I'm just back from the health service's supply agency. It runs the central stores for the public hospitals and buys by open tender. It wants 150 driverless pallet stackers a year, because the stores can't fill their night shifts.

**The work**
- 1,400 kg at a 600 mm load centre, lifted 3,000 mm, in 30 s at most.
- At least 1.2 m/s between zones with a load.
- 24 V, to suit the chargers they have, and 8 hours on a charge.
- 20 pallets an hour over ten years, which is about 400,000 lifts.

**What it must fit**
- Pallets are 1,000 x 1,200 mm and open underneath. The two entries on the short side are 100 mm high and clear from 80 to 350 mm each side of the middle.
- The truck may not be wider than the pallet.
- Doors are 2,500 mm high. With the forks right up, sprinkler pipes allow 4,000 mm.
- Parking bays are 2,500 mm long.
- The upper floors allow 1,200 kg for an empty truck.
- Floors are level, dry concrete, with steps of up to 5 mm at the joints. Nothing may be laid in or on them for guidance.

**People**
- Staff walk in the same aisles, so bids must answer to ISO 3691-4.
- When the system is down, a storeman on foot must be able to drive the truck. Whatever he holds must stand 400 N.

**Upkeep**
- Their own technicians change the traction motor and the battery on site, with the mast left standing.
- The tender marks down wearing parts that only the maker can supply.

**Price**
The last round was won at about €35,000 a truck. We need a factory cost near €20,000. Processes and suppliers are open.

## Design

**Carrying 1,400 kg without a counterweight**

The empty mass decides the layout. A counterbalanced truck has the load's centre about 800 mm ahead of its front axle. In 2,500 mm of length its own centre of mass can't sit much more than 900 mm behind that axle. So 1,400 x 800 / 900 = 1,240 kg would only just balance the load, and the limit is 1,200 kg. The truck therefore needs legs under the load. Legs outside the pallet would make it wider than 1,000 mm, but the pallets are open underneath, so the legs can go into the entries with the forks over them.

That leaves 100 mm for everything. The fork's top is at 90 mm. It is a 6 mm folded channel, and 4 mm under it lies a solid leg from 25 to 80 mm. With the truck at an estimated 1,080 kg, the load wheels carry about 16 kN, or 8 kN a leg. At the mast foot's rear edge, 795 mm from the wheels' pivot, 6.4 kN m on a 120 x 55 section gives 105 MPa. One leg alone on a bad floor would see 210 MPa, so the plate is S355.

Each leg ends in two 85 mm wheels on a rocker, which takes the floor's steps and halves the load on each tyre. The load's centre lies 85 mm inside the rockers' pivots.

At the heel two 20 x 46 bars stiffen each fork. There 700 kg at 600 mm is 4.1 kN m, which gives about 75 MPa at the top and 95 MPa at the lower edge. The heels are bevelled for full-penetration welds. Taken as fatigue class 71, they last 2 million x (71/95)³, or about 0.8 million lifts.

**Three metres under a 2.5 m door**

A single-stage mast would stand well over 3 m tall and never pass the door. Three stages would pass, but add a pair of rails and more chain for height nobody needs. Two stages give 2,127 mm lowered and 3,627 mm raised.

One central cylinder lifts the inner mast 1,500 mm, and two leaf chains double that at the forks. Two side cylinders would leave a better view for hand driving. The price decides for one cylinder, one hose and one burst valve.

I put the carriage at 115 kg and the inner mast at 134 kg. The cylinder then needs 2 x 1,515 x 9.81 + 134 x 9.81 = 31 kN. On a 56 mm bore that is 126 bar, and the power pack gives 160. Its 8.5 L/min moves the rod at 57 mm/s and the forks at 115 mm/s, so a full lift takes 26 s. Each chain carries 7.4 kN and breaks at 49 kN.

The rails are sawn from rolled mast section. The load's moment, about 5.3 kN m a rail on 76 cm³, gives 70 MPa. Bought rollers take the fore-and-aft load. Screwed bronze pads in their stubs take the side load and are set to 0.3 mm of play.

**One wheel that drives and steers**

Two driven wheels that steer by their difference in speed would need two gearboxes, motors and brakes. One steered wheel under a vertical motor is a catalogue drive, and the price settles it. The 248 mm wheel has 125 N m rated, or 1,000 N at the floor. Rolling 2,480 kg at 2 % takes 490 N. At the motor's rated 2,900 rpm, through 27:1, the truck runs at 1.4 m/s.

Turning on the spot with 7 kN on a 75 mm tyre takes 0.7 x 7,000 x 0.075 / 4 = 92 N m. I double that for the length of the contact and the bearings. The gearmotor, through 45:1 and a 95:19 gear pair, gives 240 N m rated and 480 N m peak on a slewing ring. The ring's seat and the gearmotor's bore are milled in one clamping in a loose plate. That plate is screwed into the chassis, so welding distortion can't change the gears' centre distance.

Two sprung castors steady the body with 600 N each and leave the rest on the drive wheel. Shims above them come out as its tyre wears.

**Eyes, and a handle**

With nothing allowed on the floor, the truck finds its way by a lidar on the control box. The lidar's round window starts at 2,148 mm, just above the lowered mast. A safety scanner in the bumper looks out at about 180 mm, low enough to catch a 200 mm test piece lying down. Its field follows speed and steering angle.

For hand driving I prefer a tiller to a pendant, because it keeps the storeman ahead of the truck and carries a belly switch. Travel is allowed only between 40° and 70° of tilt, where that switch leads the bumper. A gas spring stands the tiller up when it is let go. It steers by wire, so it stays still in automatic travel.

**Plate, sheet and no injection moulds**

At 150 a year, chassis, carriage and boxes are cut from plate and sheet, folded and welded. The deck and battery lid are vacuum formed from ABS, because injection tools for parts over 800 mm wide would weigh on every truck. That asks for 3° of draft and large radii. The tiller head, drive, power pack, rollers and castors are bought, which also answers most of the tender's point on spares.

The carriage's cable runs over a second groove in one chain sheave and ends in a spring coil that follows chain wear. The motor's leads cross the steering axis, so they slacken toward either lock. The pressure hose bends to no less than 90 mm radius.

**Building it and getting back in**

Weldments are coated first. The drive plate, load wheels and castors follow, then the drive unit, controllers, mast, cylinder and chains, then power pack, traction motor and battery. Deck, tiller, control box and covers close it.

For the traction motor, the battery lid comes off to reach two of the front cover's screws, and the cover slides forward on runners. The motor lifts 102 mm and comes out forward. The battery, 95 kg, lifts out by two eyes.

**Against the note**

- **Load, lift and voltage:** 24 V is met, but whether their chargers suit a lithium battery and its pilot contact is to be checked. Legs, fork heels and rails hold by calculation, at 210 MPa or less where the leg's S355 yields at 335, and so do the chains, at under a sixth of their breaking load; the other parts in the load's path are still to be worked out, and the rated load and stability at full height are to be tested.
- **Lift time:** 26 s by calculation, before starting and slowing down; to be timed with the rated load.
- **Speed:** met, 1.4 m/s body first, and still 1.28 m/s when the drive tyre is worn to 228 mm. Forks first, or with the forks above 360 mm, it is held to 0.3 m/s.
- **Shift:** 9.6 h by calculation for a new battery, with all 20 lifts an hour going to full height; to be tested. The pump, at up to 160 A, then averages up to 555 W, and the electronics take 90 W. Lifting, and lowering as fast, leave 128 s of each 180 s for travel. With a load half the way, that takes 350 N at 1.4 m/s, which at an assumed 70 % efficiency averages 500 W. On these 1,145 W a 210 Ah battery would last only 4.4 h; 460 Ah give 24 x 460 / 1,145 = 9.6 h. The bay is full, but sixteen 230 Ah cells of 54 x 174 x 207 mm take only 432 x 174 x 414 mm of the 456 x 250 x 520 mm case. Such a shift uses 380 Ah, which take 3.8 h to put back at the charging plate's 100 A. Aged to 80 % of its capacity, the battery would last only 7.7 h, so it must be replaced at 83 % or sooner. Steering and the coils of brake and contactor have yet to be added to the sum.
- **Lifts:** the heel welds last by calculation and are to be crack tested; the other welds in the load's path need a fatigue test. Whether 20 pallets an hour can be kept up depends on routes that fit into 128 s each, so the stores must give us their distances.
- **Pallets:** met. The forks lie from 129 to 315 mm off the middle, 90 mm high. An 800 mm wide pallet with narrower entries won't go on.
- **Width, length and height:** met, at 867, about 2,240 and 2,203 mm, and 3,627 mm raised.
- **Mass:** estimated 1,080 kg, which is 120 kg under the limit; to be weighed.
- **Floor steps:** missed from a standstill with a load, otherwise to be tested. A rocker lets its wheels differ by more than 9 mm, and the castors rise 8 mm. But from a standstill the leading load wheels, with 8 kN on them, need about 4 kN to climb 5 mm, and the drive peaks at 2.7 kN. A laden truck must take such joints rolling, so when it stalls at one the control is to back it off 300 mm for a run-up at 0.3 m/s. The rated 1,000 N, less 490 N for rolling, bring it to that speed in 220 mm. It then carries 112 J, and the climb takes 16 kN x 2.5 mm = 40 J. The control is to try this once, and only with both ways seen clear, then call a storeman; the model's control functions don't include it yet. Seeing the fork side clear waits for the scanners named under ISO 3691-4.
- **No floor guidance:** met, as nothing is needed on the floor. Once the forks are more than about 40 mm up, the inner mast starts to hide a sector behind the lidar, so its accuracy with a load is to be tested.
- **Hand driving:** met, at up to 0.6 m/s. 400 N on the tiller gives 51 MPa in its spindle, whose C45 yields at about 305; its stops and the bought head are to be tested.
- **Service:** met for motor and battery, though the battery's hoist has only about 270 mm between the eyes and the control box, so a low arm that reaches in from the side has to be chosen and tried. The gearbox comes out from below, so the truck must be raised.
- **Spares:** met. Tyres, rollers, chains and bearings are catalogue parts; the mast's bronze pads, the chain sheaves, the steering gears and the tiller's friction washer are ours. Their drawings go with the bid, so that any machine shop can make them.
- **ISO 3691-4:** not yet shown. The scanner doesn't cover the flanks or the fork side, and the bumper is rigid, without a switch. Low speed alone doesn't protect staff there, so more safety scanners must watch both flanks and the fork side, also with a pallet on. Their places have to be worked out with the assessor, and they add to the price. Sideways stability with 1,400 kg at 3 m on a 444 mm track needs a tilt test. If it fails, legs and forks must move outward, for which the entries leave 35 mm a side, less the clearance that the forks need to go in.
- **Price:** not costed; quotes for the bought parts and the steelwork, with the added scanners, must be set against the €20,000 before the bid. The single drive wheel, the single cylinder, the cut and folded steel and the vacuum-formed covers serve it.

The model that follows doesn't have the scanners for the flanks and the fork side yet, nor the run-up at floor joints. They and the tests named above hold up its release.

design.py (build123d, millimetres) builds the pieces and their assembly, and ends with product, the parts list, where each made piece names the folder of its shop programs. Part 1 of 6:

FILE: design.py
"""Autonomous pallet stacker: 24 V, 1,400 kg at a 600 mm load centre, 3,000 mm lift.

x runs across the truck, y from the body's front face toward the fork tips, z up from the floor.
"""

import math
from functools import cache

from build123d import *


SIDES = (1, -1)  # right, left
PITCH = {3: 0.5, 4: 0.7, 5: 0.8, 6: 1.0, 8: 1.25, 10: 1.5, 12: 1.75, 16: 2.0}  # ISO 261 coarse
CLEAR = {3: 3.4, 4: 4.5, 5: 5.5, 6: 6.6, 8: 9, 10: 11, 12: 13.5, 16: 17.5}  # ISO 273 medium
SEAT_GRIP, LEAD_IN = 0.02, 1  # N7 seats for outer rings; chamfer of a bore
RIGHT, LEFT, FRONT, REAR, UP, DOWN = (1, 0, 0), (-1, 0, 0), (0, -1, 0), (0, 1, 0), (0, 0, 1), (0, 0, -1)


def grid(xs, ys):
    return [(x, y) for x in xs for y in ys]


def both(size, about=0):
    return (about + size, about - size)


def polar(radius, angle, about=(0, 0)):
    return (about[0] + radius * math.cos(math.radians(angle)), about[1] + radius * math.sin(math.radians(angle)))


def bolt_circle(diameter, count, start=0, about=(0, 0)):
    return [polar(diameter / 2, start + 360 * k / count, about) for k in range(count)]


def tan(angle):
    return math.tan(math.radians(angle))


def cos(angle):
    return math.cos(math.radians(angle))


# Body
BODY_HALF, WALL = 425, 6
INNER_HALF = BODY_HALF - WALL
PANEL_FRONT, BODY_REAR, PANEL_TOP, PANEL_LOW, PANEL_R = 320, 645, 848, 27, 12
PANEL_STEP = (405, 485)
PANEL_SLOT_Y, PANEL_SLOT_W, PANEL_SLOT_LOW = 509, 32, 750
COVER_T, COVER_R, COVER_LOW, COVER_TOP, COVER_GAP = 2, 130, 240, 790, 0.5
COVER_HALF = INNER_HALF + COVER_GAP + COVER_T
SKIRT_FRONT = COVER_T + COVER_GAP
SKIRT_T = 8  # one diameter of thread for the bumper's screws
SKIRT_R, SKIRT_LOW, SKIRT_TOP = COVER_R - SKIRT_FRONT, 60, 270
BUMPER_FRONT, BUMPER_R, BUMPER_TOP, BUMPER_FLOOR_T = -185, 180, 160, 4
BUMPER_SCREWS = grid((187, 270), (76, 144))
RIM_T, RIM_W, RIM_GAP, DECK_LOW = 3, 32, 2, 780
RIM_Z = DECK_LOW - RIM_GAP - RIM_T
LUG_W, LUG_L = 25, 70
COVER_SCREWS = grid(both(400), (RIM_Z - LUG_W / 2,))  # reached under the battery lid
TAB_X, TAB_REAR, TAB_T = 228, 300, 4
EAR_SCREW_Y, EAR_SCREW_ZS = 340, (278, 695)
COVER_EAR = (13, 70, 10)  # holds the cover's rear edges to the side panels
LEDGE, LEDGE_L = (35, 20), 40

# Chassis
BULKHEAD_Y, BULKHEAD_T = 366, 8
BAY_FRONT, BAY_REAR = BULKHEAD_Y + BULKHEAD_T, BODY_REAR - BULKHEAD_T
BAY_HALF, BAY_FLOOR, BAY_TOP = 266, 140, 838
BAY_MID = (BAY_FRONT + BAY_REAR) / 2
BATTERY, BATTERY_EAR, BATTERY_LOW = (456, 250, 520), 6, 150  # it hangs by its ears, clear of the bay's floor
BATTERY_TOP = BATTERY_LOW + BATTERY[2]
BATTERY_SCREWS = grid(both(BAY_HALF - LEDGE[0] / 2), both(80, BAY_MID))
HOSE_X, HOSE_Z, HOSE_HOLE, HOSE_WALL_Y, HOSE_OUT = 65, 120, 30, 500, (395, 230)
HOSE_BEND = 90  # the least radius of a DN10 hose to EN 857 2SC
PORT, NIPPLE, HOSE_END = (16.66, 1.337), 12, (22, 18, 53)  # G3/8, ISO 228; a crimped end's flats, nut and length
HARNESS_IN, REAR_WAY, WIRE_WAY_X = (-345, 310), (345, 680), -145
EYE_X, EYE_T, LEAD_BOX = 100, 8, (-40, 40, 40, 100, 65)  # the battery hangs level from two eyes; its leads leave a box on its top
SOCKET_AT, SOCKET, SOCKET_FLANGE, SOCKET_SCREW = (-162, 716), (70, 34, 45), (78, 66), 25  # its mouth is flush with the bay's wall, out of the battery's way
PLUG_NOSE, PLUG_L, PLUG_GRIP, LEAD_PITCH = (62, 26, 30), 60, 0.03, 30
CHARGE_PLUG_X, CHARGE_PLUG, CHARGE_SOCKET_H, CHARGE_NOSE = -211, (30, 56, 25), 20, (22, 48, 10)  # it draws back through the bay's wall
STOP_WAY, CENTRE_WAY, CREEP_WAY = (345, 760), (-90, 338), (560, 230)
REAR_WAYS = [(HOSE_X, HOSE_Z), (WIRE_WAY_X, HOSE_Z), *grid(both(REAR_WAY[0]), REAR_WAY[1:])]
CHARGE_AT, CHARGE_SCREW, CHARGE_WAY, CHARGE_HOLE = (530, 330), 60, (BAY_MID, BATTERY_TOP + 80), 70

# Legs and load wheels
TRACK_HALF, LEG_W, LEG_LOW, LEG_TOP = 222, 120, 25, 80
LEG_ROOT, LEG_STUB, LEG_BLEND, TONGUE_W = 90, 140, 40, 100  # the root and the cross bar's stub reach so far inward
AXLE_Y, TANDEM, LOAD_D, LOAD_W = 1585, 125, 85, 70
LEG_END, CHEEK_T, CHEEK_SPAN = 1468, 20, (1380, 1625)
PIVOT_Z, PIVOT_D, PIVOT_BUSH = 48, 25, 28
ROCKER_T, ROCKER_TAIL, ROCKER_GAP, SHIM_T = 8, 20, 1.2, 2
LOAD_BEARING = (20, 47, 14)  # 6204
ROCKER_X = LOAD_W / 2 + SHIM_T
CROSS_BAR_Y, CROSS_BAR_W = 725, 100

# Casters
CASTER_X, CASTER_Y, CASTER_TRAIL, CASTER_D, CASTER_W = 310, 182, 32, 115, 50
CASTER_Z, CASTER_PLATE_T, CASTER_PLATE_IN = 185, 12, 225
CASTER_SHIMS, CASTER_SHIM_T = 5, 2  # one comes out for each 4 mm that the drive tyre loses in diameter, from 248 to 228
CASTER_PLATE_Z = CASTER_Z + CASTER_SHIMS * CASTER_SHIM_T
CASTER_TOP, CASTER_SCREWS = (140, 175, 12), grid(both(52.5), both(70))  # plate with 140 x 105 holes
CASTER_PIVOT, CASTER_SWING = (45, 70), (-6, 4.5)  # its swing arm lets the wheel rise 8 and drop 6
COIL_X, COIL_Z, COIL_D, COIL_WIRE, COIL_TURNS, COIL_FREE = 41, (78, 148), 28, 4.5, 8, 77.5  # 40 N/mm each: a caster bears 600 N, the drive wheel the rest

# Drive and steering
STEER_Y, STEER_RANGE = 190, 90
STEER = (0, STEER_Y)
DRIVE_D, DRIVE_W, WHEEL_PCD, WHEEL_WEB = 248, 75, 85, (10, 22)
DRIVE_PLATE_Z, DRIVE_PLATE_T, DRIVE_HALF, DRIVE_FRONT, GUSSET_T = 378, 15, 241, 15, 8
RING_PILOT, PILOT_PLAY, JIG_HOLES = 2, 0.06, grid(both(170), both(150, STEER_Y))  # a recess centres the slewing ring, a bore the gearmotor
BEARER_X, BEARER_T, DRIVE_SCREW_X, DRIVE_SCREW_YS = (195, 247), 20, 215, (STEER_Y, *both(145, STEER_Y))
BEARER_Z, DRIVE_SCREWS = DRIVE_PLATE_Z - BEARER_T, grid(both(DRIVE_SCREW_X), DRIVE_SCREW_YS)
DRIVE_TOP = DRIVE_PLATE_Z + DRIVE_PLATE_T
GEAR_Z, GEAR_W, MODULE, RING_TEETH, PINION_TEETH, BACKLASH = 315, 25, 3, 95, 19, 0.15
RING_BORE, RING_SPLIT, RING_OUT, RING_H, INNER_PCD, OUTER_PCD = 180, 229, 290, 35, 202, 266
PINION_ANGLE, PINION_W, PINION_Z, SHAFT_D, KEY = 202.5, 30, 313, 20, (6, 25)
KEYWAY = (6.05, SHAFT_D / 2 + 2.8)  # DIN 6885, D10
PINION = polar(MODULE * (RING_TEETH + PINION_TEETH) / 2, PINION_ANGLE, STEER)
GEARMOTOR_PCD, NECK_D, WASHER_T = 100, 48, 4
MOTOR_Z, MOTOR_PCD, MOTOR_D, MOTOR_L, LAYSHAFT_X = 350, 158, 140, 200, 78
HELICAL_RATIO, BEVEL_RATIO = 5.4, 5
LUG_Z, STEER_STOP = 290, (158, 23)  # the stops stand outside the sweep of the layshaft's housing
CENTRE_Z = 303  # the centre switch lies between that housing and the ring gear
CENTRE_SCREWS = grid(both(14), (CENTRE_Z,))

# Power pack and controllers
PACK_X, PACK_Y, PACK_Z = 315, 295, 505
PACK_SCREWS = grid(both(81), both(30))
HORN_AT = (165, 620)
PANEL_SPAN, PANEL_T = (-382, -115, 407, 772), 6
PANEL_SCREWS = grid((-370, -127), (417, 760))
TRACTION_AT, TRACTION = (-260, 495), (180, 140, 70)
STEERING_AT, STEERING = (-190, 625), (140, 110, 55)
CONTACTOR_AT, CONTACTOR = (-325, 620), (100, 70, 80)
FUSE_AT, FUSE = (-285, 728), (160, 40, 45)
STRIP_AT, STRIP = (-312, 382), (120, 36, 45)
RELAY_AT, RELAY = (-45, 560), (110, 70, 50)
EAR_T, EAR_IN = 5, 8  # mounting feet of the electrical units

# Deck and battery lid
DECK_T, LID_T, DRAFT, TRIM = 3.1, 3.5, 3, 0.1  # walls as formed from 5 mm sheet; room under the trimmed rims
DECK_HALF, TRAY_TOP, DECK_TOP, DECK_EDGE = INNER_HALF - 0.5, 845, 898, 15
STEP_FOOT, STEP_CREST = 283, 323
DECK_HOLE, DECK_BUSH_T = 8.5, 1.5
HUMP_R, HUMP_REAR, HUMP_DRAFT, HUMP_EDGE, HUMP_BLEND = 98, 340, 8, 10, 10
DECK_STOP_AT, KEY_AT, BUTTON_HOLE = (241, 220), (145, 210), 22.3  # IEC 60947-5-1 panel hole
PROP_X, PROP_GAP, PROP_ROOT = 19, 0.5, (737, 777)  # ribs under the deck's stop button
LID_EDGE, DIMPLES, DIMPLE_D, DIMPLE_DEEP = 24, [(88, BAY_MID), (215, BAY_MID)], 56, 5
LID_RIB_X, LID_RIB_T, LID_SCREW_Z, LID_HOLE = 375, 10, 862, 9

# Mast
MAST_HALF, MAST_Y, MAST_LOW, MAST_TOP, STROKE = 302, 660, 95, 2127, 1500
RAIL_D, RAIL_W, RAIL_T, RAIL_GAP, RAIL_SHIFT = 120, 44, 15, 4, 5
RAIL_L = MAST_TOP - MAST_LOW
HOOK_HOLE, HOOK_X, HOOK_Z = 10, 274, 2097  # the outer mast hangs by these while it is coated
OUTER_Y = MAST_Y + RAIL_D / 2
LIFT_Y = OUTER_Y + RAIL_SHIFT
INNER_X = MAST_HALF - RAIL_W - RAIL_GAP
INNER_CLEAR = INNER_X - RAIL_W
FOOT_REAR, FOOT_SCREW, PORT_REACH = 790, 50, 13
TIE_T, TIE_H, TIE_HALF, TIE_ZS, TIE_BOLT_X, TIE_BOLT = 15, 100, 360, (95, 730), 340, 25
FACE_Y, FINGER_GAP, UPPER_TIE_Z = MAST_Y - TIE_T, 25, 560  # what spans the mast within reach stands off it on pads, a finger's gap from the low bar
TOP_TIE_Z, TOP_TIE_T, TOP_TIE_HALF, TOP_TIE_FRONT, TOP_TIE_END = 2050, 25, 340, 635, 765
CROSS_PLATE_Z, CROSS_PLATE_T = (1668, 1900), 12
BAR_H, BAR_T, LOW_BAR_Z = 50, 12, 140
CROWN_Z = MAST_TOP - BAR_H
CROWN_SCREW = 24
ROLLER_D, ROLLER_W, ROLLER_BORE, ROLLER_RING, STUB_D, COLLAR = 89.5, 23.5, 40, 18, 25, 6.5  # a roller stands 3 clear of the web and of the low bar
GUIDE_D, GUIDE_HEAD, GUIDE_STEM, GUIDE_SLOT, GUIDE_SINK = 25.6, 11, 20, 2.5, 10.5  # a bronze pad in each stub takes the side loads
GUIDE_PLAY, GUIDE_LOCK = 0.3, 12  # each pad screws 2.5 in or out to this play at the rails' tightest place, and a set screw locks it
GUIDE_Z = RAIL_GAP + RAIL_W - RAIL_T - GUIDE_PLAY - GUIDE_HEAD
STUB_SHANK, STUB_END = RAIL_T - 0.2, COLLAR + ROLLER_W - 1
MAST_ROLLERS, CARRIAGE_ROLLERS = (145, 550), (145, 545)
STOP_T, STOP_LOW, STOP_SCREW, OVERRUN = 20, 2080, (750, 2105), 5  # the cylinder ends the stroke; the blocks only keep the rollers in
CRADLE_Z = MAST_ROLLERS[1] + STROKE + OVERRUN
BARREL_D, BARREL_TOP, BORE_D, ROD_D, SPIGOT = 74, 1840, 56, 45, (30, 23)
CROSSHEAD, CROSSHEAD_Z, SHEAVE_Z, SHEAVE_AXLE = (80, 70), 1925, 1980, 40
CHAIN_X, CHAIN_R, CHAIN_H, SHEAVE_D, SHEAVE_X, SHEAVE_W = 92, 50, 15, 116, 64, 59
KEEPER, KEEPER_Y, KEEPER_DEEP, KEEPER_GAP = (10, 120), 24, 35, 2.5  # pins over the rims keep slack chains in their grooves
KEEPER_Z = SHEAVE_Z + round(math.sqrt((SHEAVE_D / 2 + KEEPER_GAP + KEEPER[0] / 2) ** 2 - KEEPER_Y**2), 1)
SHEAVE_BEARING, LOOM_X = (40, 68, 15), 113  # 6008
LOOM_CLAMP, LOOM_GLAND = (-127, 1888), (-LOOM_X, LIFT_Y + 105)
BRACKET_Z, BRACKET_T, BRACKET_HALF, BRACKET_XS, CLAMP_SCREW, CLAMP_HALF = 1770, 20, 160, (40, -40, 135, -135), 49, 60
ANCHOR_GUSSET, GUSSET_SCREW, ANCHOR_STOP = (50, 60), 45, (12, 20)  # the chains pull the bracket's gussets up against a welded stop
BRACKET_SCREWS = grid(BRACKET_XS, (BRACKET_Z + BRACKET_T / 2, BRACKET_Z + BRACKET_T + GUSSET_SCREW))
ANCHOR_STUD, ANCHOR_HEAD, ANCHOR_SLOT, ANCHOR_PIN_Z, ANCHOR_RISE = 95, (26, 42), (5, 16), 35, 45  # two anchors take up 60 mm, 3 % of a chain
ANCHOR_TIP, ANCHOR_LOCK = 12, (4, 20)  # a cross pin in the plain tip keeps the nuts on
CHAIN_PITCH, CHAIN_PIN, LINK_X, LINK_T = 15.875, 5.96, 3.7, 4.8  # BL534, ISO 4347 LH1034: two packs of inner plates
LIMIT_AT, CREEP_AT, HEIGHT_AT, HEIGHT_SCREW = (-150, 1683), (-245, CREEP_WAY[1]), (WIRE_WAY_X, 740), 38
SENSOR_GAP, SENSOR_L, WIRE_AT = 2.5, 40, (HEIGHT_AT[0], HEIGHT_AT[1] + 20)
LIMIT_Y, CREEP_Y = FACE_Y + FINGER_GAP - SENSOR_GAP, MAST_Y + RAIL_SHIFT - SENSOR_GAP
GUARD_HALF, GUARD_Z, GUARD_T, GUARD_SCREWS = 300, (1043, 1451), 5, grid(both(278), (1096, 1398))
PAD_W = 30
SIDE_BOX_Y, SIDE_BOX_Z, SIDE_BOX_X, SIDE_STOP_Z = (700, 776), (713, 839), 370, 812
SIDE_PLATE_T, SIDE_PLATE_Z, SIDE_SCREWS = 4, (670, 882), grid((718, 756), (866,))
DUCT_Y, DUCT_Z, DUCT_SCREWS = 735, (900, 1700), (1000, 1600)

# Carriage and forks, for open-bottom 1,000 x 1,200 pallets with entries 100 high
HEEL_Y, FORK_L, FORK_W, FORK_TOP, FORK_H, FORK_T, FORK_BEND = 900, 1150, 185, 90, 64, 6, 8
FORK_LOW = FORK_TOP - FORK_H
TIP_L, TIP_W, TIP_H, TIP_DROOP, TIP_EYE = 170, 88, 44, 4, 28
WINDOW = (96, 100)
FORK_BAR, HEEL_RIB = (20, 46, 460), 60
FORK_BEVEL, BAR_BEVEL, BEVEL_TURNS = 5, 8, (-90, -45, 0, 45, 90)  # 45 degree grooves at the heels, which the full-penetration welds fill
HOOP_HALF, HOOP_TOP, HOOP_W, HOOP_T, HOOP_R = 330, 496, 50, 12, 50
PLATE_T, PLATE_TOP, HEAD_PLATE_H = 20, 225, 84
CARRIAGE_HALF = INNER_CLEAR - RAIL_GAP
ANCHOR_PLATE_Y, PALLET_Z, PALLET_RECESS = 745, 115, 3  # the pallet meets the steel, never its switch
SPLITTER_AT, SPLITTER = (-75, 120), (100, 36, 30)
CONDUIT, CONDUIT_L, COPE_R = (10, 8), 960, 16
CONDUIT_U, CONDUIT_Z = polar(FORK_BEND - CONDUIT[0] / 2, 45, (FORK_W / 2 - FORK_T - FORK_BEND, FORK_TOP - FORK_T - FORK_BEND))  # it lies in the fork's inner bend

# Control box
BOX_HALF, BOX_FRONT, BOX_CHIN, BOX_REAR, BOX_LOW, BOX_TOP, BOX_T = 346, 272, 320, 608, 1741, 1977, 2
BOX_LEAN = math.degrees(math.atan2(BOX_CHIN - BOX_FRONT, BOX_TOP - BOX_LOW))
AERIALS, AERIAL_W = grid(both(256), (443,)), 68
VENT_AT, VENT = (543, 1834), (80, 22)
SCREEN_AT, SCREEN, SCREEN_CUT = (-190, -132), (228, 156, 8), (192, 138)  # along the face from its top edge; 7 inch cut-out
SCREEN_SCREWS = grid(both(106), both(55))
BUTTONS = grid((80, 180, 280), (-92,))
LIDAR_Y, LIDAR_R, LIDAR_REAR, LIDAR_FOOT, LIDAR_H = 380, 57, 68, 16, (132, 155, 210)
LIDAR_SCREWS, LIDAR_WAY = [(0, -38), (40, 50), (-40, 50)], 20
POST, POST_X, POST_Z, POST_SCREWS = (80, FACE_Y - CROSS_PLATE_T - BOX_REAR, 5), 190, (BOX_LOW + 2 * BOX_T, BOX_TOP - 2 * BOX_T), (1790, 1870)
BOX_WAYS = [(-317, 1800), (-LOOM_X, 1795)]
FLOOR_T, FLOOR_LEDGE, LEDGE_X, LEDGE_Y, LEDGE_SCREW = 2, (20, 6, 240), 334, 466, 100
BACK_LEDGE_Y = BOX_REAR - BOX_T - FLOOR_LEDGE[0] / 2
FLOOR_SCREWS = [*grid(both(LEDGE_X), both(LEDGE_SCREW, LEDGE_Y)), *grid(both(POST_X), (BACK_LEDGE_Y,))]
MOUNT_SPAN, MOUNT_T, MOUNT_SCREWS = (-296, 320, 1760, 1966), 6, grid((-280, 305), (1772, 1954))  # the electronics stay on the back wall when the floor comes off
MOUNT_Y = BOX_REAR - BOX_T - MOUNT_T
COMPUTER_AT, COMPUTER = (180, 1875), (220, 150, 60)
DIN_AT, DIN_L, DIN_SCREW = (-150, 1905), 280, 128
BOARD_AT, BOARD, BOARD_HOLES, BOARD_LIFT = (5, 1805), (100, 70, 1.6), grid(both(45), both(30)), 10
BOARD_PLUGS = {"J1": (-30, 24), "J2": (-36, -2), "J3": (5, -26), "J4": (15, 24)}  # supply, CAN, panel buttons, sensors

# Low scanner
SCANNER_Y, SCANNER_W, SCANNER_H = -80, 66, (46, 86, 93)
SCANNER_Z = BUMPER_TOP - SCANNER_H[0]
SCANNER_PANEL = (40, 22, 1.5)
SCANNER_T, SCANNER_SCREW, SCANNER_WALL_Z, SCANNER_WAY = 4, 22, 85, (-70, 140)

# Tiller
SHELF_Z, SHELF_T, SHELF_HALF, SHELF_FRONT, SHELF_RIB = 760, 10, 100, 110, 100
HOUSING_Z, HOUSING_TOP, HOUSING_D, HOUSING_FLANGE, HOUSING_PCD = SHELF_Z + SHELF_T, 901, 104, (146, 12), 126
TILLER_BEARING, SPINDLE_BORE, SPINDLE_END, SPINDLE_FLANGE, SPINDLE_PCD = (35, 62, 14), 14, (25, 726), (70, 904), 52
WAVE, FRICTION_WASHER, WAVE_BITE = (52, 61, 0.7, 2), (42.5, 61.5, 4), 0.2  # 300 N on the washer hold the tiller with 2 N m
BEARING_TOP = SPINDLE_FLANGE[1] - FRICTION_WASHER[2] - WAVE[3]
SWING_R, SWING_PIN, SWING_NOTCH, SENSOR_SCREW = 43, 10, 14, 47
SWING_HOLE = SWING_PIN - 0.04  # undersize reamer, for a drive fit in aluminium
SWING_LAP = math.degrees(2 * math.asin(SWING_PIN / 2 / SWING_R))
SWING_STOPS = [polar(SWING_R, angle) for angle in (SWING_LAP, 180 - SWING_LAP)]
DECK_SCREWS = [polar(44, angle) for angle in (50, 90, 130)]
BOSS_SEAT, BOSS_LOW, BOSS_TOP, BOSS_D, CLEVIS_D, CLEVIS_TOP, CLEVIS_GAP = 916, 922, 972, 168, 140, 1035, 70
BOSS_SCREW_Z = 936
TILT_Z, TILT_D, TILT_PIN_L, HUB_D, HUB_BORE = 1011, 16, 124, 28, 18
ARM_W, ARM_T, ARM_LEAN, ARM_WEB, ARM_TOE = 67, 3, 4.5, 137, (137, 1072)
ARM_HEEL, ARM_NECK = (232, BOSS_TOP), (179, 1226)
ARM_HOLES = grid(both(20), (12, 119))  # threads for a document holder
SPRING_LOW, SPRING_HIGH, SPRING_PIN, SPRING_PIN_L = (160, 981), (152, 1165), 8, 100
SPRING_HOLE, SPRING_EYE = SPRING_PIN - 0.04, SPRING_PIN + 0.1  # the lower pin is driven into the boss's right cheek; the gas spring's eyes run free on both pins
DRIVE_TILT = (40, 70)  # under hand control the truck drives only between these angles, where the belly button leads the bumper
CAM_X, CAM_T, CAM_R, CAM_GAP, SWITCH_FACE, SWITCH_LAP = -16.5, 4, 27, 1, 6, 5  # the switch sees the lobe 5 degrees before its edge
CAM_LOBE = (DRIVE_TILT[0] + SWITCH_LAP, DRIVE_TILT[1] - SWITCH_LAP)
TILT_SWITCH_SCREWS = grid((-25,), both(6))
HEAD_AT, HEAD_LEAN, HEAD_L, HEAD_FACE, HEAD_T = (142, 1216), 18, 228, 17, 3
HEAD_ROWS = [(0, 35, 40), (40, 42, 46), (120, 44, 56), (HEAD_L, 45, 62)]  # along the head, half width, depth of the back
HEAD_PLATE, HEAD_SCREWS, HEAD_SOCKET = (8, -30, 160), grid(both(16), (30, 140)), (90, 24)
GRIP_D, GRIP_PATH = 28, [(87, 205), (140, 197), (183, 165), (186, 122), (150, 72), (98, 38), (28, 22)]
WING, WING_T = [(26, 22), (98, 38), (146, 66), (136, 84), (62, 146), (26, 154)], 26
WING_SCREWS, WING_WELL = grid(both(90), (67,)), (9, 2)
KEY_PITCH, KEY_BODY = 44, (30, 16, 16)
THROTTLE_AT, THROTTLE_X, THROTTLE_W, THROTTLE_D, THROTTLE_SHAFT = 205, 47, 40, 52, 10
THROTTLE_WING = [(14, -10), (-14, -10), (-7, -42, 20), (-14, -74, 6), (4, -76, 6), (14, -46, 20)]
THROTTLE_T, THROTTLE_FLAT = 2.5, 4
BELLY_AT, BELLY_W, BELLY_H, BELLY_GAP, BELLY_LEAN = 36, 84, 46, 4, 1
BELLY_PIN, BELLY_PIN_D, BELLY_LUG_X = (42, 7), 4, 18  # low at the front, so that a push from any side rocks it


# ---------------------------------------------------------------- features


def outline(*corners, mode=Mode.ADD):
    """A closed outline in the open sketch; a corner's third number is its radius."""
    face = Face(Wire.make_polygon([corner[:2] for corner in corners]))
    for x, y, radius in (corner for corner in corners if len(corner) > 2):
        face = face.fillet_2d(radius, [face.vertices().sort_by_distance((x, y, 0))[0]])
    add(face if face.normal_at().Z > 0 else -face, mode=mode)


def mirrored(*corners):
    """The corners of a right half, followed by those of the left."""
    return [*corners, *((-corner[0], *corner[1:]) for corner in reversed(corners))]


def oblong(x0, x1, y0, y1, radius=0, mode=Mode.ADD):
    corners = [(x0, y0), (x1, y0), (x1, y1), (x0, y1)]
    outline(*((*corner, radius) if radius else corner for corner in corners), mode=mode)


def u_outline(half, front, rear, radius, mode=Mode.ADD):
    outline(*mirrored((half, front, radius), (half, rear)), mode=mode)


def holes(places, diameter):
    with Locations(*places):
        Circle(diameter / 2, mode=Mode.SUBTRACT)


def moved(places, by):
    return [(x + by[0], y + by[1]) for x, y in places]


def block(x0, x1, y0, y1, z0, z1, mode=Mode.ADD):
    with Locations((min(x0, x1), min(y0, y1), min(z0, z1))):
        Box(abs(x1 - x0), abs(y1 - y0), abs(z1 - z0), align=Align.MIN, mode=mode)


def pillar(at, way, diameter, length, mode=Mode.ADD):
    with Locations(Plane(at, z_dir=way)):
        Cylinder(diameter / 2, length, align=(Align.CENTER, Align.CENTER, Align.MIN), mode=mode)


def bore(at, way, diameter, depth):
    pillar(at, way, diameter, depth, Mode.SUBTRACT)


def turned(*corners, at=(0, 0, 0), way=UP, mode=Mode.ADD):
    """Revolves (radius, height) corners about an axis."""
    frame = Plane(at, z_dir=way)
    with BuildSketch(Plane(at, x_dir=frame.x_dir, z_dir=-frame.y_dir)) as section:
        outline(*corners)
    revolve(section.sketch, Axis(at, way), mode=mode)


def drilled(at, way, diameter, depth):
    """A blind hole that ends in the drill's point."""
    turned((0, 0), (diameter / 2, 0), (diameter / 2, depth), (0, depth + diameter / 2 / tan(59)), at=at, way=way, mode=Mode.SUBTRACT)


def tapped(at, way, size, depth):
    """A blind thread, drilled three pitches deeper."""
    drilled(at, way, round(size - PITCH[size], 1), depth + 3 * PITCH[size])
    bore(at, way, size, depth)


def flange(start, end, thickness, radius, *corners):
    """Folds a flange up through 90 degrees from an edge of the sheet on XY, which lies left of that edge.
    Corners: (along the edge, height over the sheet's underside), from the bend's end round to its start."""
    start, edge = Vector(*start), Vector(*end) - Vector(*start)
    along = edge.normalized()
    out, rise = along.cross(Vector(UP)), radius + thickness
    with BuildSketch(Plane(start, x_dir=out, z_dir=-along)) as bend:
        with Locations((0, rise)):
            Circle(rise)
            Circle(radius, mode=Mode.SUBTRACT)
        oblong(0, rise, 0, rise, mode=Mode.INTERSECT)
    extrude(bend.sketch, amount=edge.length, dir=along)
    with BuildSketch(Plane(start + out * radius, x_dir=along, z_dir=out)) as leg:
        outline((0, rise), (edge.length, rise), *corners)
    extrude(leg.sketch, amount=thickness, dir=out)


def gear_outline(teeth):
    """Involute teeth of 20 degrees, the first on +x."""
    pitch = MODULE * teeth / 2
    base, tip, root = pitch * cos(20), pitch + MODULE, pitch - 1.25 * MODULE
    involute = lambda r: math.degrees(math.tan(math.acos(min(base / r, 1))) - math.acos(min(base / r, 1)))
    half = lambda r: math.degrees((math.pi * MODULE / 2 - BACKLASH) / 2 / pitch) + involute(pitch) - involute(r)
    foot, step, edges = max(base, root), 360 / teeth, []
    for k in range(teeth):
        flanks = [[polar(r, k * step + side * half(r)) for r in (foot, (foot + tip) / 2, tip)] for side in (-1, 1)]
        roots = [polar(root, k * step + angle) for angle in (-half(root), half(root), step / 2, step - half(root))]
        edges += [Edge.make_three_point_arc(*points) for points in (*flanks, (flanks[0][2], polar(tip, k * step), flanks[1][2]), roots[1:])]
        if foot > root:
            edges += [Edge.make_line(low, flank[0]) for low, flank in zip(roots, flanks)]
    face = Face(Wire(edges))
    add(face if face.normal_at().Z > 0 else -face)


def circlip_groove(diameter, groove, start, width):
    """Corners of a DIN 471 groove, in rising order."""
    return [(diameter / 2, start), (groove / 2, start), (groove / 2, start + width), (diameter / 2, start + width)]


def feet(size, four=True):
    """Screw places in the feet of an electrical unit."""
    return grid(both(size[0] / 2 - EAR_IN), both(size[1] / 2 - EAR_IN) if four else (0,))


def level(z):
    """Lays a plate drawn in (x, y) on that height."""
    return Pos(0, 0, z)


def across(y):
    """Stands a plate drawn in (x, z) with its rear face at y."""
    return Plane.XZ.offset(-y).location


def along(x):
    """Stands a plate drawn in (y, z) with its left face at x."""
    return Plane.YZ.offset(x).location


def beside(side, inner, thickness):
    return along(inner if side > 0 else -inner - thickness)


def facing(at, way):
    return Plane(at, z_dir=way).location


def leaning(y, z, angle):
    """A frame that leans forward from upright: its Y points up along it, its Z to the rear."""
    return Plane((0, y, z), x_dir=LEFT, z_dir=(0, cos(angle), cos(90 - angle)))


ARM, HEAD = leaning(*ARM_TOE, ARM_LEAN), leaning(*HEAD_AT, HEAD_LEAN)
BOX_FACE = Plane((0, BOX_FRONT, BOX_TOP), x_dir=RIGHT, z_dir=(0, -cos(BOX_LEAN), -cos(90 - BOX_LEAN)))


def on_arm(y, z):
    """A place in the side view, as (along the arm's web, behind it)."""
    local = ARM.to_local_coords(Vector(0, y, z))
    return (local.Y, local.Z)


# ---------------------------------------------------------------- chassis


def make_leg():
    """The right leg; the left is turned over. The cross bar is butt welded to its stub, away from the stressed edge."""
    half, tongue, (rear, front) = LEG_W / 2, TONGUE_W / 2, both(CROSS_BAR_W / 2, CROSS_BAR_Y)
    with BuildPart() as leg:
        with BuildSketch():
            outline((half, BAY_FRONT), (half, CHEEK_SPAN[0] - 20), (tongue, CHEEK_SPAN[0] - 5), (tongue, LEG_END), (-tongue, LEG_END), (-tongue, CHEEK_SPAN[0] - 5), (-half, CHEEK_SPAN[0] - 20),
                    (-half, rear, LEG_BLEND), (-LEG_STUB, rear), (-LEG_STUB, front), (-LEG_ROOT, front, LEG_BLEND), (-LEG_ROOT, BAY_FRONT))
        extrude(amount=LEG_TOP - LEG_LOW)
    return leg.part


def make_cross_bar():
    with BuildPart() as bar:
        with BuildSketch():
            Rectangle(2 * (TRACK_HALF - LEG_STUB), CROSS_BAR_W)
        extrude(amount=LEG_TOP - LEG_LOW)
    return bar.part


def make_leg_cheek():
    with BuildPart() as cheek:
        with BuildSketch():
            outline((CHEEK_SPAN[0], LEG_LOW), (CHEEK_SPAN[1], LEG_LOW, 20), (CHEEK_SPAN[1], LEG_TOP, 20), (CHEEK_SPAN[0], LEG_TOP))
            holes([(AXLE_Y, PIVOT_Z)], PIVOT_D)
        extrude(amount=CHEEK_T)
        bore((AXLE_Y, LEG_TOP, CHEEK_T / 2), FRONT, 8, LEG_TOP - PIVOT_Z)
    return cheek.part


def make_front_bulkhead():
    with BuildPart() as bulkhead:
        with BuildSketch():
            outline(*mirrored((TRACK_HALF + 63, LEG_LOW), (TRACK_HALF + 78, SKIRT_LOW), (INNER_HALF, SKIRT_LOW), (INNER_HALF, PANEL_TOP)))
            holes([HARNESS_IN], 44)
            with Locations(SOCKET_AT):
                RectangleRounded(SOCKET[0] + 4, SOCKET[1] + 4, 5, mode=Mode.SUBTRACT)
            holes(COVER_SCREWS, CLEAR[8] + 1)
            holes([*moved(feet(STRIP, False), STRIP_AT), *moved(feet(RELAY, False), RELAY_AT)], 5)
            holes([HOSE_OUT, STOP_WAY], HOSE_HOLE)
            holes(moved(PACK_SCREWS, (PACK_X, PACK_Z)), 8)
            holes([*PANEL_SCREWS, HORN_AT], 6)
            holes(CENTRE_SCREWS, 4)
        extrude(amount=BULKHEAD_T)
    return bulkhead.part


def make_rear_bulkhead():
    notch = (TRACK_HALF + LEG_W / 2 + 1, TRACK_HALF - LEG_ROOT - 2)
    with BuildPart() as bulkhead:
        with BuildSketch():
            outline(*mirrored((notch[1], PANEL_LOW), (notch[1], LEG_TOP), (notch[0], LEG_TOP), (notch[0], PANEL_LOW), (INNER_HALF, PANEL_LOW), (INNER_HALF, PANEL_TOP)))
            holes(grid(both(TIE_BOLT_X), [z for low in TIE_ZS for z in both(TIE_BOLT, low + TIE_H / 2)]), CLEAR[12])
            holes(REAR_WAYS, HOSE_HOLE)
            holes([CREEP_AT], 12)
        extrude(amount=BULKHEAD_T)
    return bulkhead.part


def make_mast_pad():
    with BuildPart() as pad:
        with BuildSketch():
            RectangleRounded(50, TIE_H, 5)
            holes(grid((0,), both(TIE_BOLT)), 12)
        extrude(amount=TIE_T)
    return pad.part


def make_bay_wall():
    with BuildPart() as wall:
        with BuildSketch():
            oblong(BAY_FRONT, BAY_REAR, LEG_TOP, BAY_TOP)
            holes([(HOSE_WALL_Y, HOSE_Z)], HOSE_HOLE)
            holes([CHARGE_WAY], CHARGE_HOLE)
            holes([CREEP_WAY], 20)
        extrude(amount=WALL)
    return wall.part


def make_bay_floor():
    with BuildPart() as floor:
        with BuildSketch():
            oblong(-BAY_HALF, BAY_HALF, BAY_FRONT, BAY_REAR)
        extrude(amount=WALL)
    return floor.part


def make_ledge():
    with BuildPart() as ledge:
        with BuildSketch():
            Rectangle(*LEDGE)
        extrude(amount=LEDGE_L / 2, both=True)
        bore((0, LEDGE[1] / 2, 0), FRONT, 8, LEDGE[1])
    return ledge.part


LID_SEAT = Plane((0, BAY_REAR - 0.5 - (LID_SCREW_Z - BAY_TOP - TRIM) * tan(DRAFT), LID_SCREW_Z), x_dir=RIGHT, z_dir=(0, cos(DRAFT), cos(90 - DRAFT)))


def make_lid_rib():
    """Carries an end of the battery lid, and takes its screw."""
    front, rear, top = BAY_FRONT + 1 + LID_T, BAY_REAR - 0.5 - LID_T + TRIM * tan(DRAFT), DECK_TOP - LID_T - PROP_GAP
    lean, seat = (top - BAY_TOP) * tan(DRAFT), LID_SEAT.offset(-LID_T * cos(DRAFT))
    with BuildPart() as rib:
        with BuildSketch():
            outline((BAY_FRONT, BAY_TOP - 25), (BAY_REAR, BAY_TOP - 25), (BAY_REAR, BAY_TOP), (rear, BAY_TOP), (rear - lean, top, LID_EDGE - 2), (front + lean, top, LID_EDGE - 2), (front, BAY_TOP), (BAY_FRONT, BAY_TOP))
            oblong(BAY_FRONT + 35, BAY_REAR - 45, BAY_TOP - 5, top - 20, 15, Mode.SUBTRACT)
        extrude(amount=LID_RIB_T)
        tapped((seat.origin.Y, seat.origin.Z, LID_RIB_T / 2), (-seat.z_dir.Y, -seat.z_dir.Z, 0), 6, 15)
    return rib.part


def side_panel(charging):
    slot = both(PANEL_SLOT_W / 2, PANEL_SLOT_Y)
    with BuildPart() as panel:
        with BuildSketch():
            outline((PANEL_FRONT, SKIRT_LOW), (PANEL_STEP[0], SKIRT_LOW), (PANEL_STEP[1], PANEL_LOW), (BODY_REAR, PANEL_LOW), (BODY_REAR, PANEL_TOP), (PANEL_FRONT, PANEL_TOP, PANEL_R))
            oblong(slot[1], slot[0], PANEL_SLOT_LOW + PANEL_SLOT_W / 2, PANEL_TOP, mode=Mode.SUBTRACT)
            holes([(PANEL_SLOT_Y, PANEL_SLOT_LOW + PANEL_SLOT_W / 2)], PANEL_SLOT_W)
            holes(grid((EAR_SCREW_Y,), EAR_SCREW_ZS), CLEAR[6])
            if charging:
                holes([CHARGE_AT], 44)
                holes(grid(both(CHARGE_SCREW, CHARGE_AT[0]), CHARGE_AT[1:]), 6)
        extrude(amount=WALL)
    return panel.part


def make_right_panel():
    return side_panel(False)


def make_left_panel():
    return side_panel(True)


def make_skirt():
    with BuildPart() as skirt:
        with BuildSketch(Plane.XY.offset(SKIRT_LOW)):
            u_outline(INNER_HALF, SKIRT_FRONT, BULKHEAD_Y, SKIRT_R)
            u_outline(INNER_HALF - SKIRT_T, SKIRT_FRONT + SKIRT_T, BULKHEAD_Y, SKIRT_R - SKIRT_T, Mode.SUBTRACT)
        extrude(amount=SKIRT_TOP - SKIRT_LOW)
        for y, z in BUMPER_SCREWS:
            bore((INNER_HALF, y, z), LEFT, 8, 2 * INNER_HALF)
        for x in both(SCANNER_SCREW):
            bore((x, SKIRT_FRONT, SCANNER_WALL_Z), REAR, 6, SKIRT_T)
        bore((SCANNER_WAY[0], SKIRT_FRONT, SCANNER_WAY[1]), REAR, 20, SKIRT_T)
    return skirt.part


def make_caster_plate():
    front, out = SKIRT_FRONT + SKIRT_T, INNER_HALF - SKIRT_T
    with BuildPart() as plate:
        with BuildSketch():
            outline((CASTER_PLATE_IN, front), (out, front, SKIRT_R - SKIRT_T), (out, BULKHEAD_Y), (CASTER_PLATE_IN, BULKHEAD_Y))
            holes(moved(CASTER_SCREWS, (CASTER_X, CASTER_Y)), 10)
        extrude(amount=CASTER_PLATE_T)
    return plate.part


def make_caster_shim():
    with BuildPart() as shim:
        with BuildSketch():
            RectangleRounded(*CASTER_TOP[:2], 10)
            RectangleRounded(CASTER_TOP[0] - 70, CASTER_TOP[1] - 70, 10, mode=Mode.SUBTRACT)
            holes(CASTER_SCREWS, CLEAR[10])
        extrude(amount=CASTER_SHIM_T)
    return shim.part


def make_drive_gusset():
    low, front = CASTER_PLATE_Z + CASTER_PLATE_T, SKIRT_FRONT + SKIRT_T
    with BuildPart() as gusset:
        with BuildSketch():
            outline((front, low), (BULKHEAD_Y, low), (BULKHEAD_Y, BEARER_Z), (DRIVE_FRONT, BEARER_Z), (front, SKIRT_TOP))
            oblong(50, 170, low + 30, low + 110, 20, Mode.SUBTRACT)
        extrude(amount=GUSSET_T)
    return gusset.part


def make_drive_bearer():
    """Tops a gusset, and takes the drive plate's screws. Both are clamped to one flat jig while they are welded."""
    with BuildPart() as bearer:
        with BuildSketch():
            oblong(*BEARER_X, DRIVE_FRONT, BULKHEAD_Y)
            holes(grid((DRIVE_SCREW_X,), DRIVE_SCREW_YS), 12)
        extrude(amount=BEARER_T)
    return bearer.part


def make_steering_stop():
    with BuildPart() as stop:
        with BuildSketch():
            outline((STEER_STOP[0], 0), (DRIVE_HALF - GUSSET_T, 0), (DRIVE_HALF - GUSSET_T, 70), (STEER_STOP[0], 20, 5))
        extrude(amount=DRIVE_PLATE_T)
    return stop.part


def make_drive_plate():
    """The slewing ring's seat and the gearmotor's bore are cut in one clamping; the finished plate is screwed onto its bearers."""
    with BuildPart() as plate:
        with BuildSketch():
            oblong(-DRIVE_HALF, DRIVE_HALF, DRIVE_FRONT, BULKHEAD_Y - 2, 6)
            holes([STEER], RING_SPLIT + 7)
            holes(bolt_circle(OUTER_PCD, 8, 0, STEER), CLEAR[10])
            holes([PINION], NECK_D)
            holes(bolt_circle(GEARMOTOR_PCD, 4, PINION_ANGLE + 45, PINION), 6)
            holes([CENTRE_WAY], 20)
            holes(DRIVE_SCREWS, CLEAR[12])
            holes(JIG_HOLES, CLEAR[6])
        extrude(amount=DRIVE_PLATE_T)
        bore((*STEER, 0), UP, RING_OUT, RING_PILOT)
    return plate.part


def make_tiller_shelf():
    with BuildPart() as shelf:
        with BuildSketch():
            u_outline(SHELF_HALF, SHELF_FRONT, BULKHEAD_Y, 40)
            holes([STEER], 56)
            holes(bolt_circle(HOUSING_PCD, 4, 45, STEER), 8)
            holes(grid(both(SENSOR_SCREW), (STEER_Y,)), 4)
        extrude(amount=SHELF_T)
    return shelf.part


def make_shelf_rib():
    with BuildPart() as rib:
        with BuildSketch():
            outline((SHELF_FRONT + 50, SHELF_Z), (SHELF_FRONT + 50, SHELF_Z - 15), (BULKHEAD_Y, SHELF_Z - SHELF_RIB), (BULKHEAD_Y, SHELF_Z))
        extrude(amount=GUSSET_T)
    return rib.part


def make_button_rib():
    """Stands just under the deck and takes a blow on the stop button."""
    top, (front, rear) = TRAY_TOP - DECK_T - PROP_GAP, both(-28, DECK_STOP_AT[1])
    with BuildPart() as rib:
        with BuildSketch():
            outline((BULKHEAD_Y, PROP_ROOT[0]), (BULKHEAD_Y, PROP_ROOT[1]), (STEP_CREST, PROP_ROOT[1], 10), (rear + 15, top, 10), (front, top, 5), (front, top - 20, 5), (STEP_FOOT, PROP_ROOT[0], 20))
        extrude(amount=WALL)
    return rib.part


def make_controller_plate():
    with BuildPart() as plate:
        with BuildSketch():
            oblong(*PANEL_SPAN, 6)
            holes(PANEL_SCREWS, CLEAR[6])
            with Locations(SOCKET_AT):
                RectangleRounded(SOCKET[0] + 1, SOCKET[1] + 1, 4, mode=Mode.SUBTRACT)
            holes(CONTROLLER_SCREWS, 5)
        extrude(amount=PANEL_T)
    return plate.part


CONTROLLER_SCREWS = [*moved(feet(TRACTION), TRACTION_AT), *moved(feet(STEERING), STEERING_AT), *moved(feet(CONTACTOR, False), CONTACTOR_AT), *moved(feet(FUSE, False), FUSE_AT),
                     *moved(grid((0,), both(SOCKET_SCREW)), SOCKET_AT)]

# ---------------------------------------------------------------- load wheels and steering gears

ROCKER_REACH = AXLE_Y - LEG_END - ROCKER_GAP
ROCKER_RANGE = math.degrees(math.atan2(ROCKER_TAIL, ROCKER_REACH) - math.acos((AXLE_Y - LEG_END) / math.hypot(ROCKER_REACH, ROCKER_TAIL)))


def make_rocker():
    """Its square tail meets the leg's end and limits the rocking."""
    drop, nose = LOAD_D / 2 - PIVOT_Z, TANDEM / 2 + 20
    with BuildPart() as rocker:
        with BuildSketch():
            outline((-ROCKER_REACH, -ROCKER_TAIL), (-TANDEM / 2, -23), (nose, -23, 16), (nose, 14, 16), (0, 24, 40), (-ROCKER_REACH, ROCKER_TAIL))
            holes([(0, 0)], PIVOT_BUSH)
            holes(grid(both(TANDEM / 2), (drop,)), LOAD_BEARING[0])
        extrude(amount=ROCKER_T)
    return rocker.part


def plain_pin(diameter, length, lead=1):
    with BuildPart() as pin:
        Cylinder(diameter / 2, length)
        chamfer(pin.edges().filter_by(GeomType.CIRCLE), lead)
    return pin.part


def make_rocker_pin():
    return plain_pin(PIVOT_D - 0.04, TONGUE_W + 2 * CHEEK_T)


def clipped_axle(diameter, groove, width, seat, end):
    """An axle with a circlip groove outside each seat."""
    half = [*circlip_groove(diameter, groove, seat, width), (diameter / 2, end - 0.6), (diameter / 2 - 0.6, end), (0, end)]
    with BuildPart() as axle:
        turned(*((r, -z) for r, z in reversed(half)), *half)
    return axle.part


def make_load_axle():
    return clipped_axle(LOAD_BEARING[0] - 0.02, 19, 1.3, ROCKER_X + ROCKER_T, TONGUE_W / 2 - 1)


def sleeve(outside, inside, length):
    with BuildPart() as tube:
        with BuildSketch():
            Circle(outside / 2)
            holes([(0, 0)], inside)
        extrude(amount=length)
    return tube.part


def make_wheel_spacer():
    return sleeve(25, 21, LOAD_W - 2 * LOAD_BEARING[2])


def make_ring_gear():
    with BuildPart() as gear:
        with BuildSketch():
            gear_outline(RING_TEETH)
            holes([(0, 0)], RING_BORE)
            holes(bolt_circle(INNER_PCD, 8, 22.5), CLEAR[10])
        extrude(amount=GEAR_W)
        for z, way in ((0, UP), (GEAR_W, DOWN)):
            turned((0, 0), (RING_BORE / 2 + LEAD_IN, 0), (RING_BORE / 2, LEAD_IN), (0, LEAD_IN), at=(0, 0, z), way=way, mode=Mode.SUBTRACT)
    return gear.part


def make_pinion():
    with BuildPart() as pinion:
        with BuildSketch():
            gear_outline(PINION_TEETH)
            holes([(0, 0)], SHAFT_D)
            oblong(0, KEYWAY[1], *both(KEYWAY[0] / 2), mode=Mode.SUBTRACT)
        extrude(amount=PINION_W)
    return pinion.part


# ---------------------------------------------------------------- covers


def make_front_cover():
    with BuildPart() as cover:
        with BuildSketch(Plane.XY.offset(COVER_LOW)):
            u_outline(COVER_HALF, 0, PANEL_FRONT - 2, COVER_R)
            u_outline(COVER_HALF - COVER_T, COVER_T, PANEL_FRONT - 2, COVER_R - COVER_T, Mode.SUBTRACT)
        extrude(amount=COVER_TOP - COVER_LOW)
    return cover.part


def make_cover_rim():
    """Stiffens the cover's top edge, just under the deck."""
    half, radius = COVER_HALF - COVER_T, COVER_R - COVER_T
    with BuildPart() as rim:
        with BuildSketch():
            outline(*mirrored((half, COVER_T, radius), (half, PANEL_FRONT - 4), (INNER_HALF - 6, PANEL_FRONT - 4), (INNER_HALF - 6, BULKHEAD_Y - 4)))
            u_outline(half - RIM_W, COVER_T + RIM_W, BULKHEAD_Y, radius - RIM_W, Mode.SUBTRACT)
        extrude(amount=RIM_T)
    return rim.part


def make_cover_lug():
    with BuildPart() as lug:
        with BuildSketch():
            Rectangle(LUG_W, LUG_W)
        extrude(amount=LUG_L)
        tapped((0, 0, 0), UP, 8, 16)
    return lug.part


def make_cover_tab():
    """A runner that slides on the drive plate and reaches well past the cover's centre of mass."""
    with BuildPart() as tab:
        with BuildSketch():
            outline((COVER_T, 0), (TAB_REAR - 15, 0), (TAB_REAR, 5), (TAB_REAR, 18), (50, 35, 30), (COVER_T + 12, 110), (COVER_T, 110))
        extrude(amount=TAB_T)
    return tab.part

def make_cover_ear():
    """Steps in from the cover to the side panel, which its tapered end slides along."""
    (width, length, thickness), step = COVER_EAR, PANEL_FRONT - 4
    front, rear = step - 30, step - 30 + length
    with BuildPart() as ear:
        with BuildSketch():
            outline((INNER_HALF - width, front), (INNER_HALF + COVER_GAP, front), (INNER_HALF + COVER_GAP, step - 2), (INNER_HALF, step), (INNER_HALF, rear - 8), (INNER_HALF - 3, rear), (INNER_HALF - width, rear))
        extrude(amount=thickness / 2, both=True)
        bore((INNER_HALF, EAR_SCREW_Y, 0), LEFT, 5, width)
    return ear.part


def make_bumper():
    with BuildPart() as bumper:
        with BuildSketch(Plane.XY.offset(SKIRT_LOW)):
            u_outline(BODY_HALF, BUMPER_FRONT, PANEL_FRONT - 2, BUMPER_R)
            u_outline(INNER_HALF, BUMPER_FRONT + WALL, PANEL_FRONT - 2, BUMPER_R - WALL, Mode.SUBTRACT)
        extrude(amount=BUMPER_TOP - SKIRT_LOW)
        for y, z in BUMPER_SCREWS:
            bore((BODY_HALF, y, z), LEFT, CLEAR[8], 2 * BODY_HALF)
    return bumper.part


def make_bumper_floor():
    with BuildPart() as floor:
        with BuildSketch():
            u_outline(INNER_HALF, BUMPER_FRONT + WALL, 70, BUMPER_R - WALL)
            u_outline(INNER_HALF + 2, SKIRT_FRONT - 2, 300, SKIRT_R + 2, Mode.SUBTRACT)
            holes(grid(both(250), (-90,)), 20)
        extrude(amount=BUMPER_FLOOR_T)
    return floor.part


def make_scanner_bracket():
    half, rise = SCANNER_W / 2 + 4, 2 * SCANNER_T
    wall = SKIRT_FRONT - SCANNER_Y - rise
    height = SCANNER_Z - SCANNER_WALL_Z
    with BuildPart() as bracket:
        with BuildSketch():
            u_outline(half, -half, wall, 6)
            holes(grid(both(SCANNER_SCREW), (0,)), CLEAR[4])
        extrude(amount=SCANNER_T)
        flange((half, wall), (-half, wall), SCANNER_T, SCANNER_T, (2 * half, height + 12, 6), (0, height + 12, 6))
        for x in both(SCANNER_SCREW):
            bore((x, wall, height), REAR, CLEAR[6], rise)
    return bracket.part


def deck_form(inset):
    """The deck's outside, or with its wall as inset the face that lies on the forming tool."""
    half, rear, ramp = DECK_HALF - inset, BULKHEAD_Y - 1 - inset, math.degrees(math.atan2(DECK_TOP - TRAY_TOP, STEP_CREST - STEP_FOOT))
    foot, crest = (y + inset * tan(ramp / 2) for y in (STEP_FOOT, STEP_CREST))
    with BuildPart() as form:
        with BuildSketch(Plane.XY.offset(DECK_LOW + TRIM)):
            outline(*mirrored((half, SKIRT_FRONT + 0.5 + inset, SKIRT_R - 0.5 - inset), (half, rear, 24 - inset)))
        extrude(amount=DECK_TOP - DECK_LOW + 10, taper=DRAFT)
        with BuildSketch(Plane.YZ):
            outline((-10, TRAY_TOP - inset), (foot, TRAY_TOP - inset, 8 + inset), (crest, DECK_TOP - inset, 20 - inset), (BAY_REAR, DECK_TOP - inset), (BAY_REAR, TILT_Z), (-10, TILT_Z))
        extrude(amount=BODY_HALF, both=True, mode=Mode.SUBTRACT)
        walls = [face for face in form.faces() if abs(face.normal_at().Z - cos(90 - DRAFT)) < 0.01]
        fillet([edge for face in walls for edge in face.edges() if edge.bounding_box().min.Z > DECK_LOW + 1], DECK_EDGE - inset)
        with BuildPart() as hump:
            with BuildSketch(Plane.XY.offset(TRAY_TOP - 10)):
                radius = HUMP_R - inset
                oblong(-radius, radius, STEER_Y, HUMP_REAR - inset)
                fillet(vertices().group_by(Axis.Y)[-1], 28 - inset)
                with Locations(STEER):
                    Circle(radius)
            extrude(amount=HOUSING_TOP + DECK_T - inset - TRAY_TOP + 10, taper=HUMP_DRAFT)
            fillet(hump.faces().sort_by(Axis.Z)[-1].edges(), HUMP_EDGE - inset)
            block(*both(HUMP_R + 20), STEER_Y - HUMP_R - 20, HUMP_REAR + 15, TRAY_TOP - 15, TRAY_TOP - inset)
            tray = next(face for face in hump.faces().filter_by(Plane.XY) if face.inner_wires())
            fillet(tray.inner_wires()[0].edges(), HUMP_BLEND + inset)
    return form.part


def make_deck():
    outside, inside = deck_form(0), deck_form(DECK_T)
    with BuildPart() as deck:
        add(outside)
        add(inside, mode=Mode.SUBTRACT)
        with BuildSketch(Plane.XY.offset(TRAY_TOP - 20)):
            for places, diameter in (([STEER], SPINDLE_FLANGE[0] + 4), (moved(SWING_STOPS, STEER), SWING_NOTCH), (moved(DECK_SCREWS, STEER), DECK_HOLE), ([DECK_STOP_AT, KEY_AT], BUTTON_HOLE)):
                with Locations(*places):
                    Circle(diameter / 2)
        extrude(amount=100, mode=Mode.SUBTRACT)
    return deck.part


def lid_form(inset):
    with BuildPart() as form:
        with BuildSketch(Plane.XY.offset(BAY_TOP + TRIM)):
            oblong(inset - DECK_HALF, DECK_HALF - inset, BAY_FRONT + 0.5 + inset, BAY_REAR - 0.5 - inset, LID_EDGE + 5 - inset)
        extrude(amount=DECK_TOP - inset - BAY_TOP - TRIM, taper=DRAFT)
        fillet(form.faces().sort_by(Axis.Z)[-1].edges(), LID_EDGE - inset)
        for x, y in DIMPLES:
            rim = DIMPLE_D / 2 + inset * tan(15)
            turned((0, -1), (rim + 6, -1), (rim + 6, 0), (rim, 0, 10 - inset), (rim - DIMPLE_DEEP / tan(30), DIMPLE_DEEP, 6 + inset), (0, DIMPLE_DEEP), at=(x, y, DECK_TOP - inset), way=DOWN, mode=Mode.SUBTRACT)
    return form.part


def make_battery_lid():
    outside, inside = lid_form(0), lid_form(LID_T)
    with BuildPart() as lid:
        add(outside)
        add(inside, mode=Mode.SUBTRACT)
        for x in both(LID_RIB_X):
            bore(LID_SEAT.from_local_coords((x, 0)), -LID_SEAT.z_dir, LID_HOLE, LID_T + 1)
    return lid.part


# ---------------------------------------------------------------- mast


def channel(width, height, wall):
    """A channel's section in the open sketch: its back on the x axis, its flanges toward +y."""
    outline(*mirrored((width / 2, 0), (width / 2, height), (width / 2 - wall, height), (width / 2 - wall, wall)))
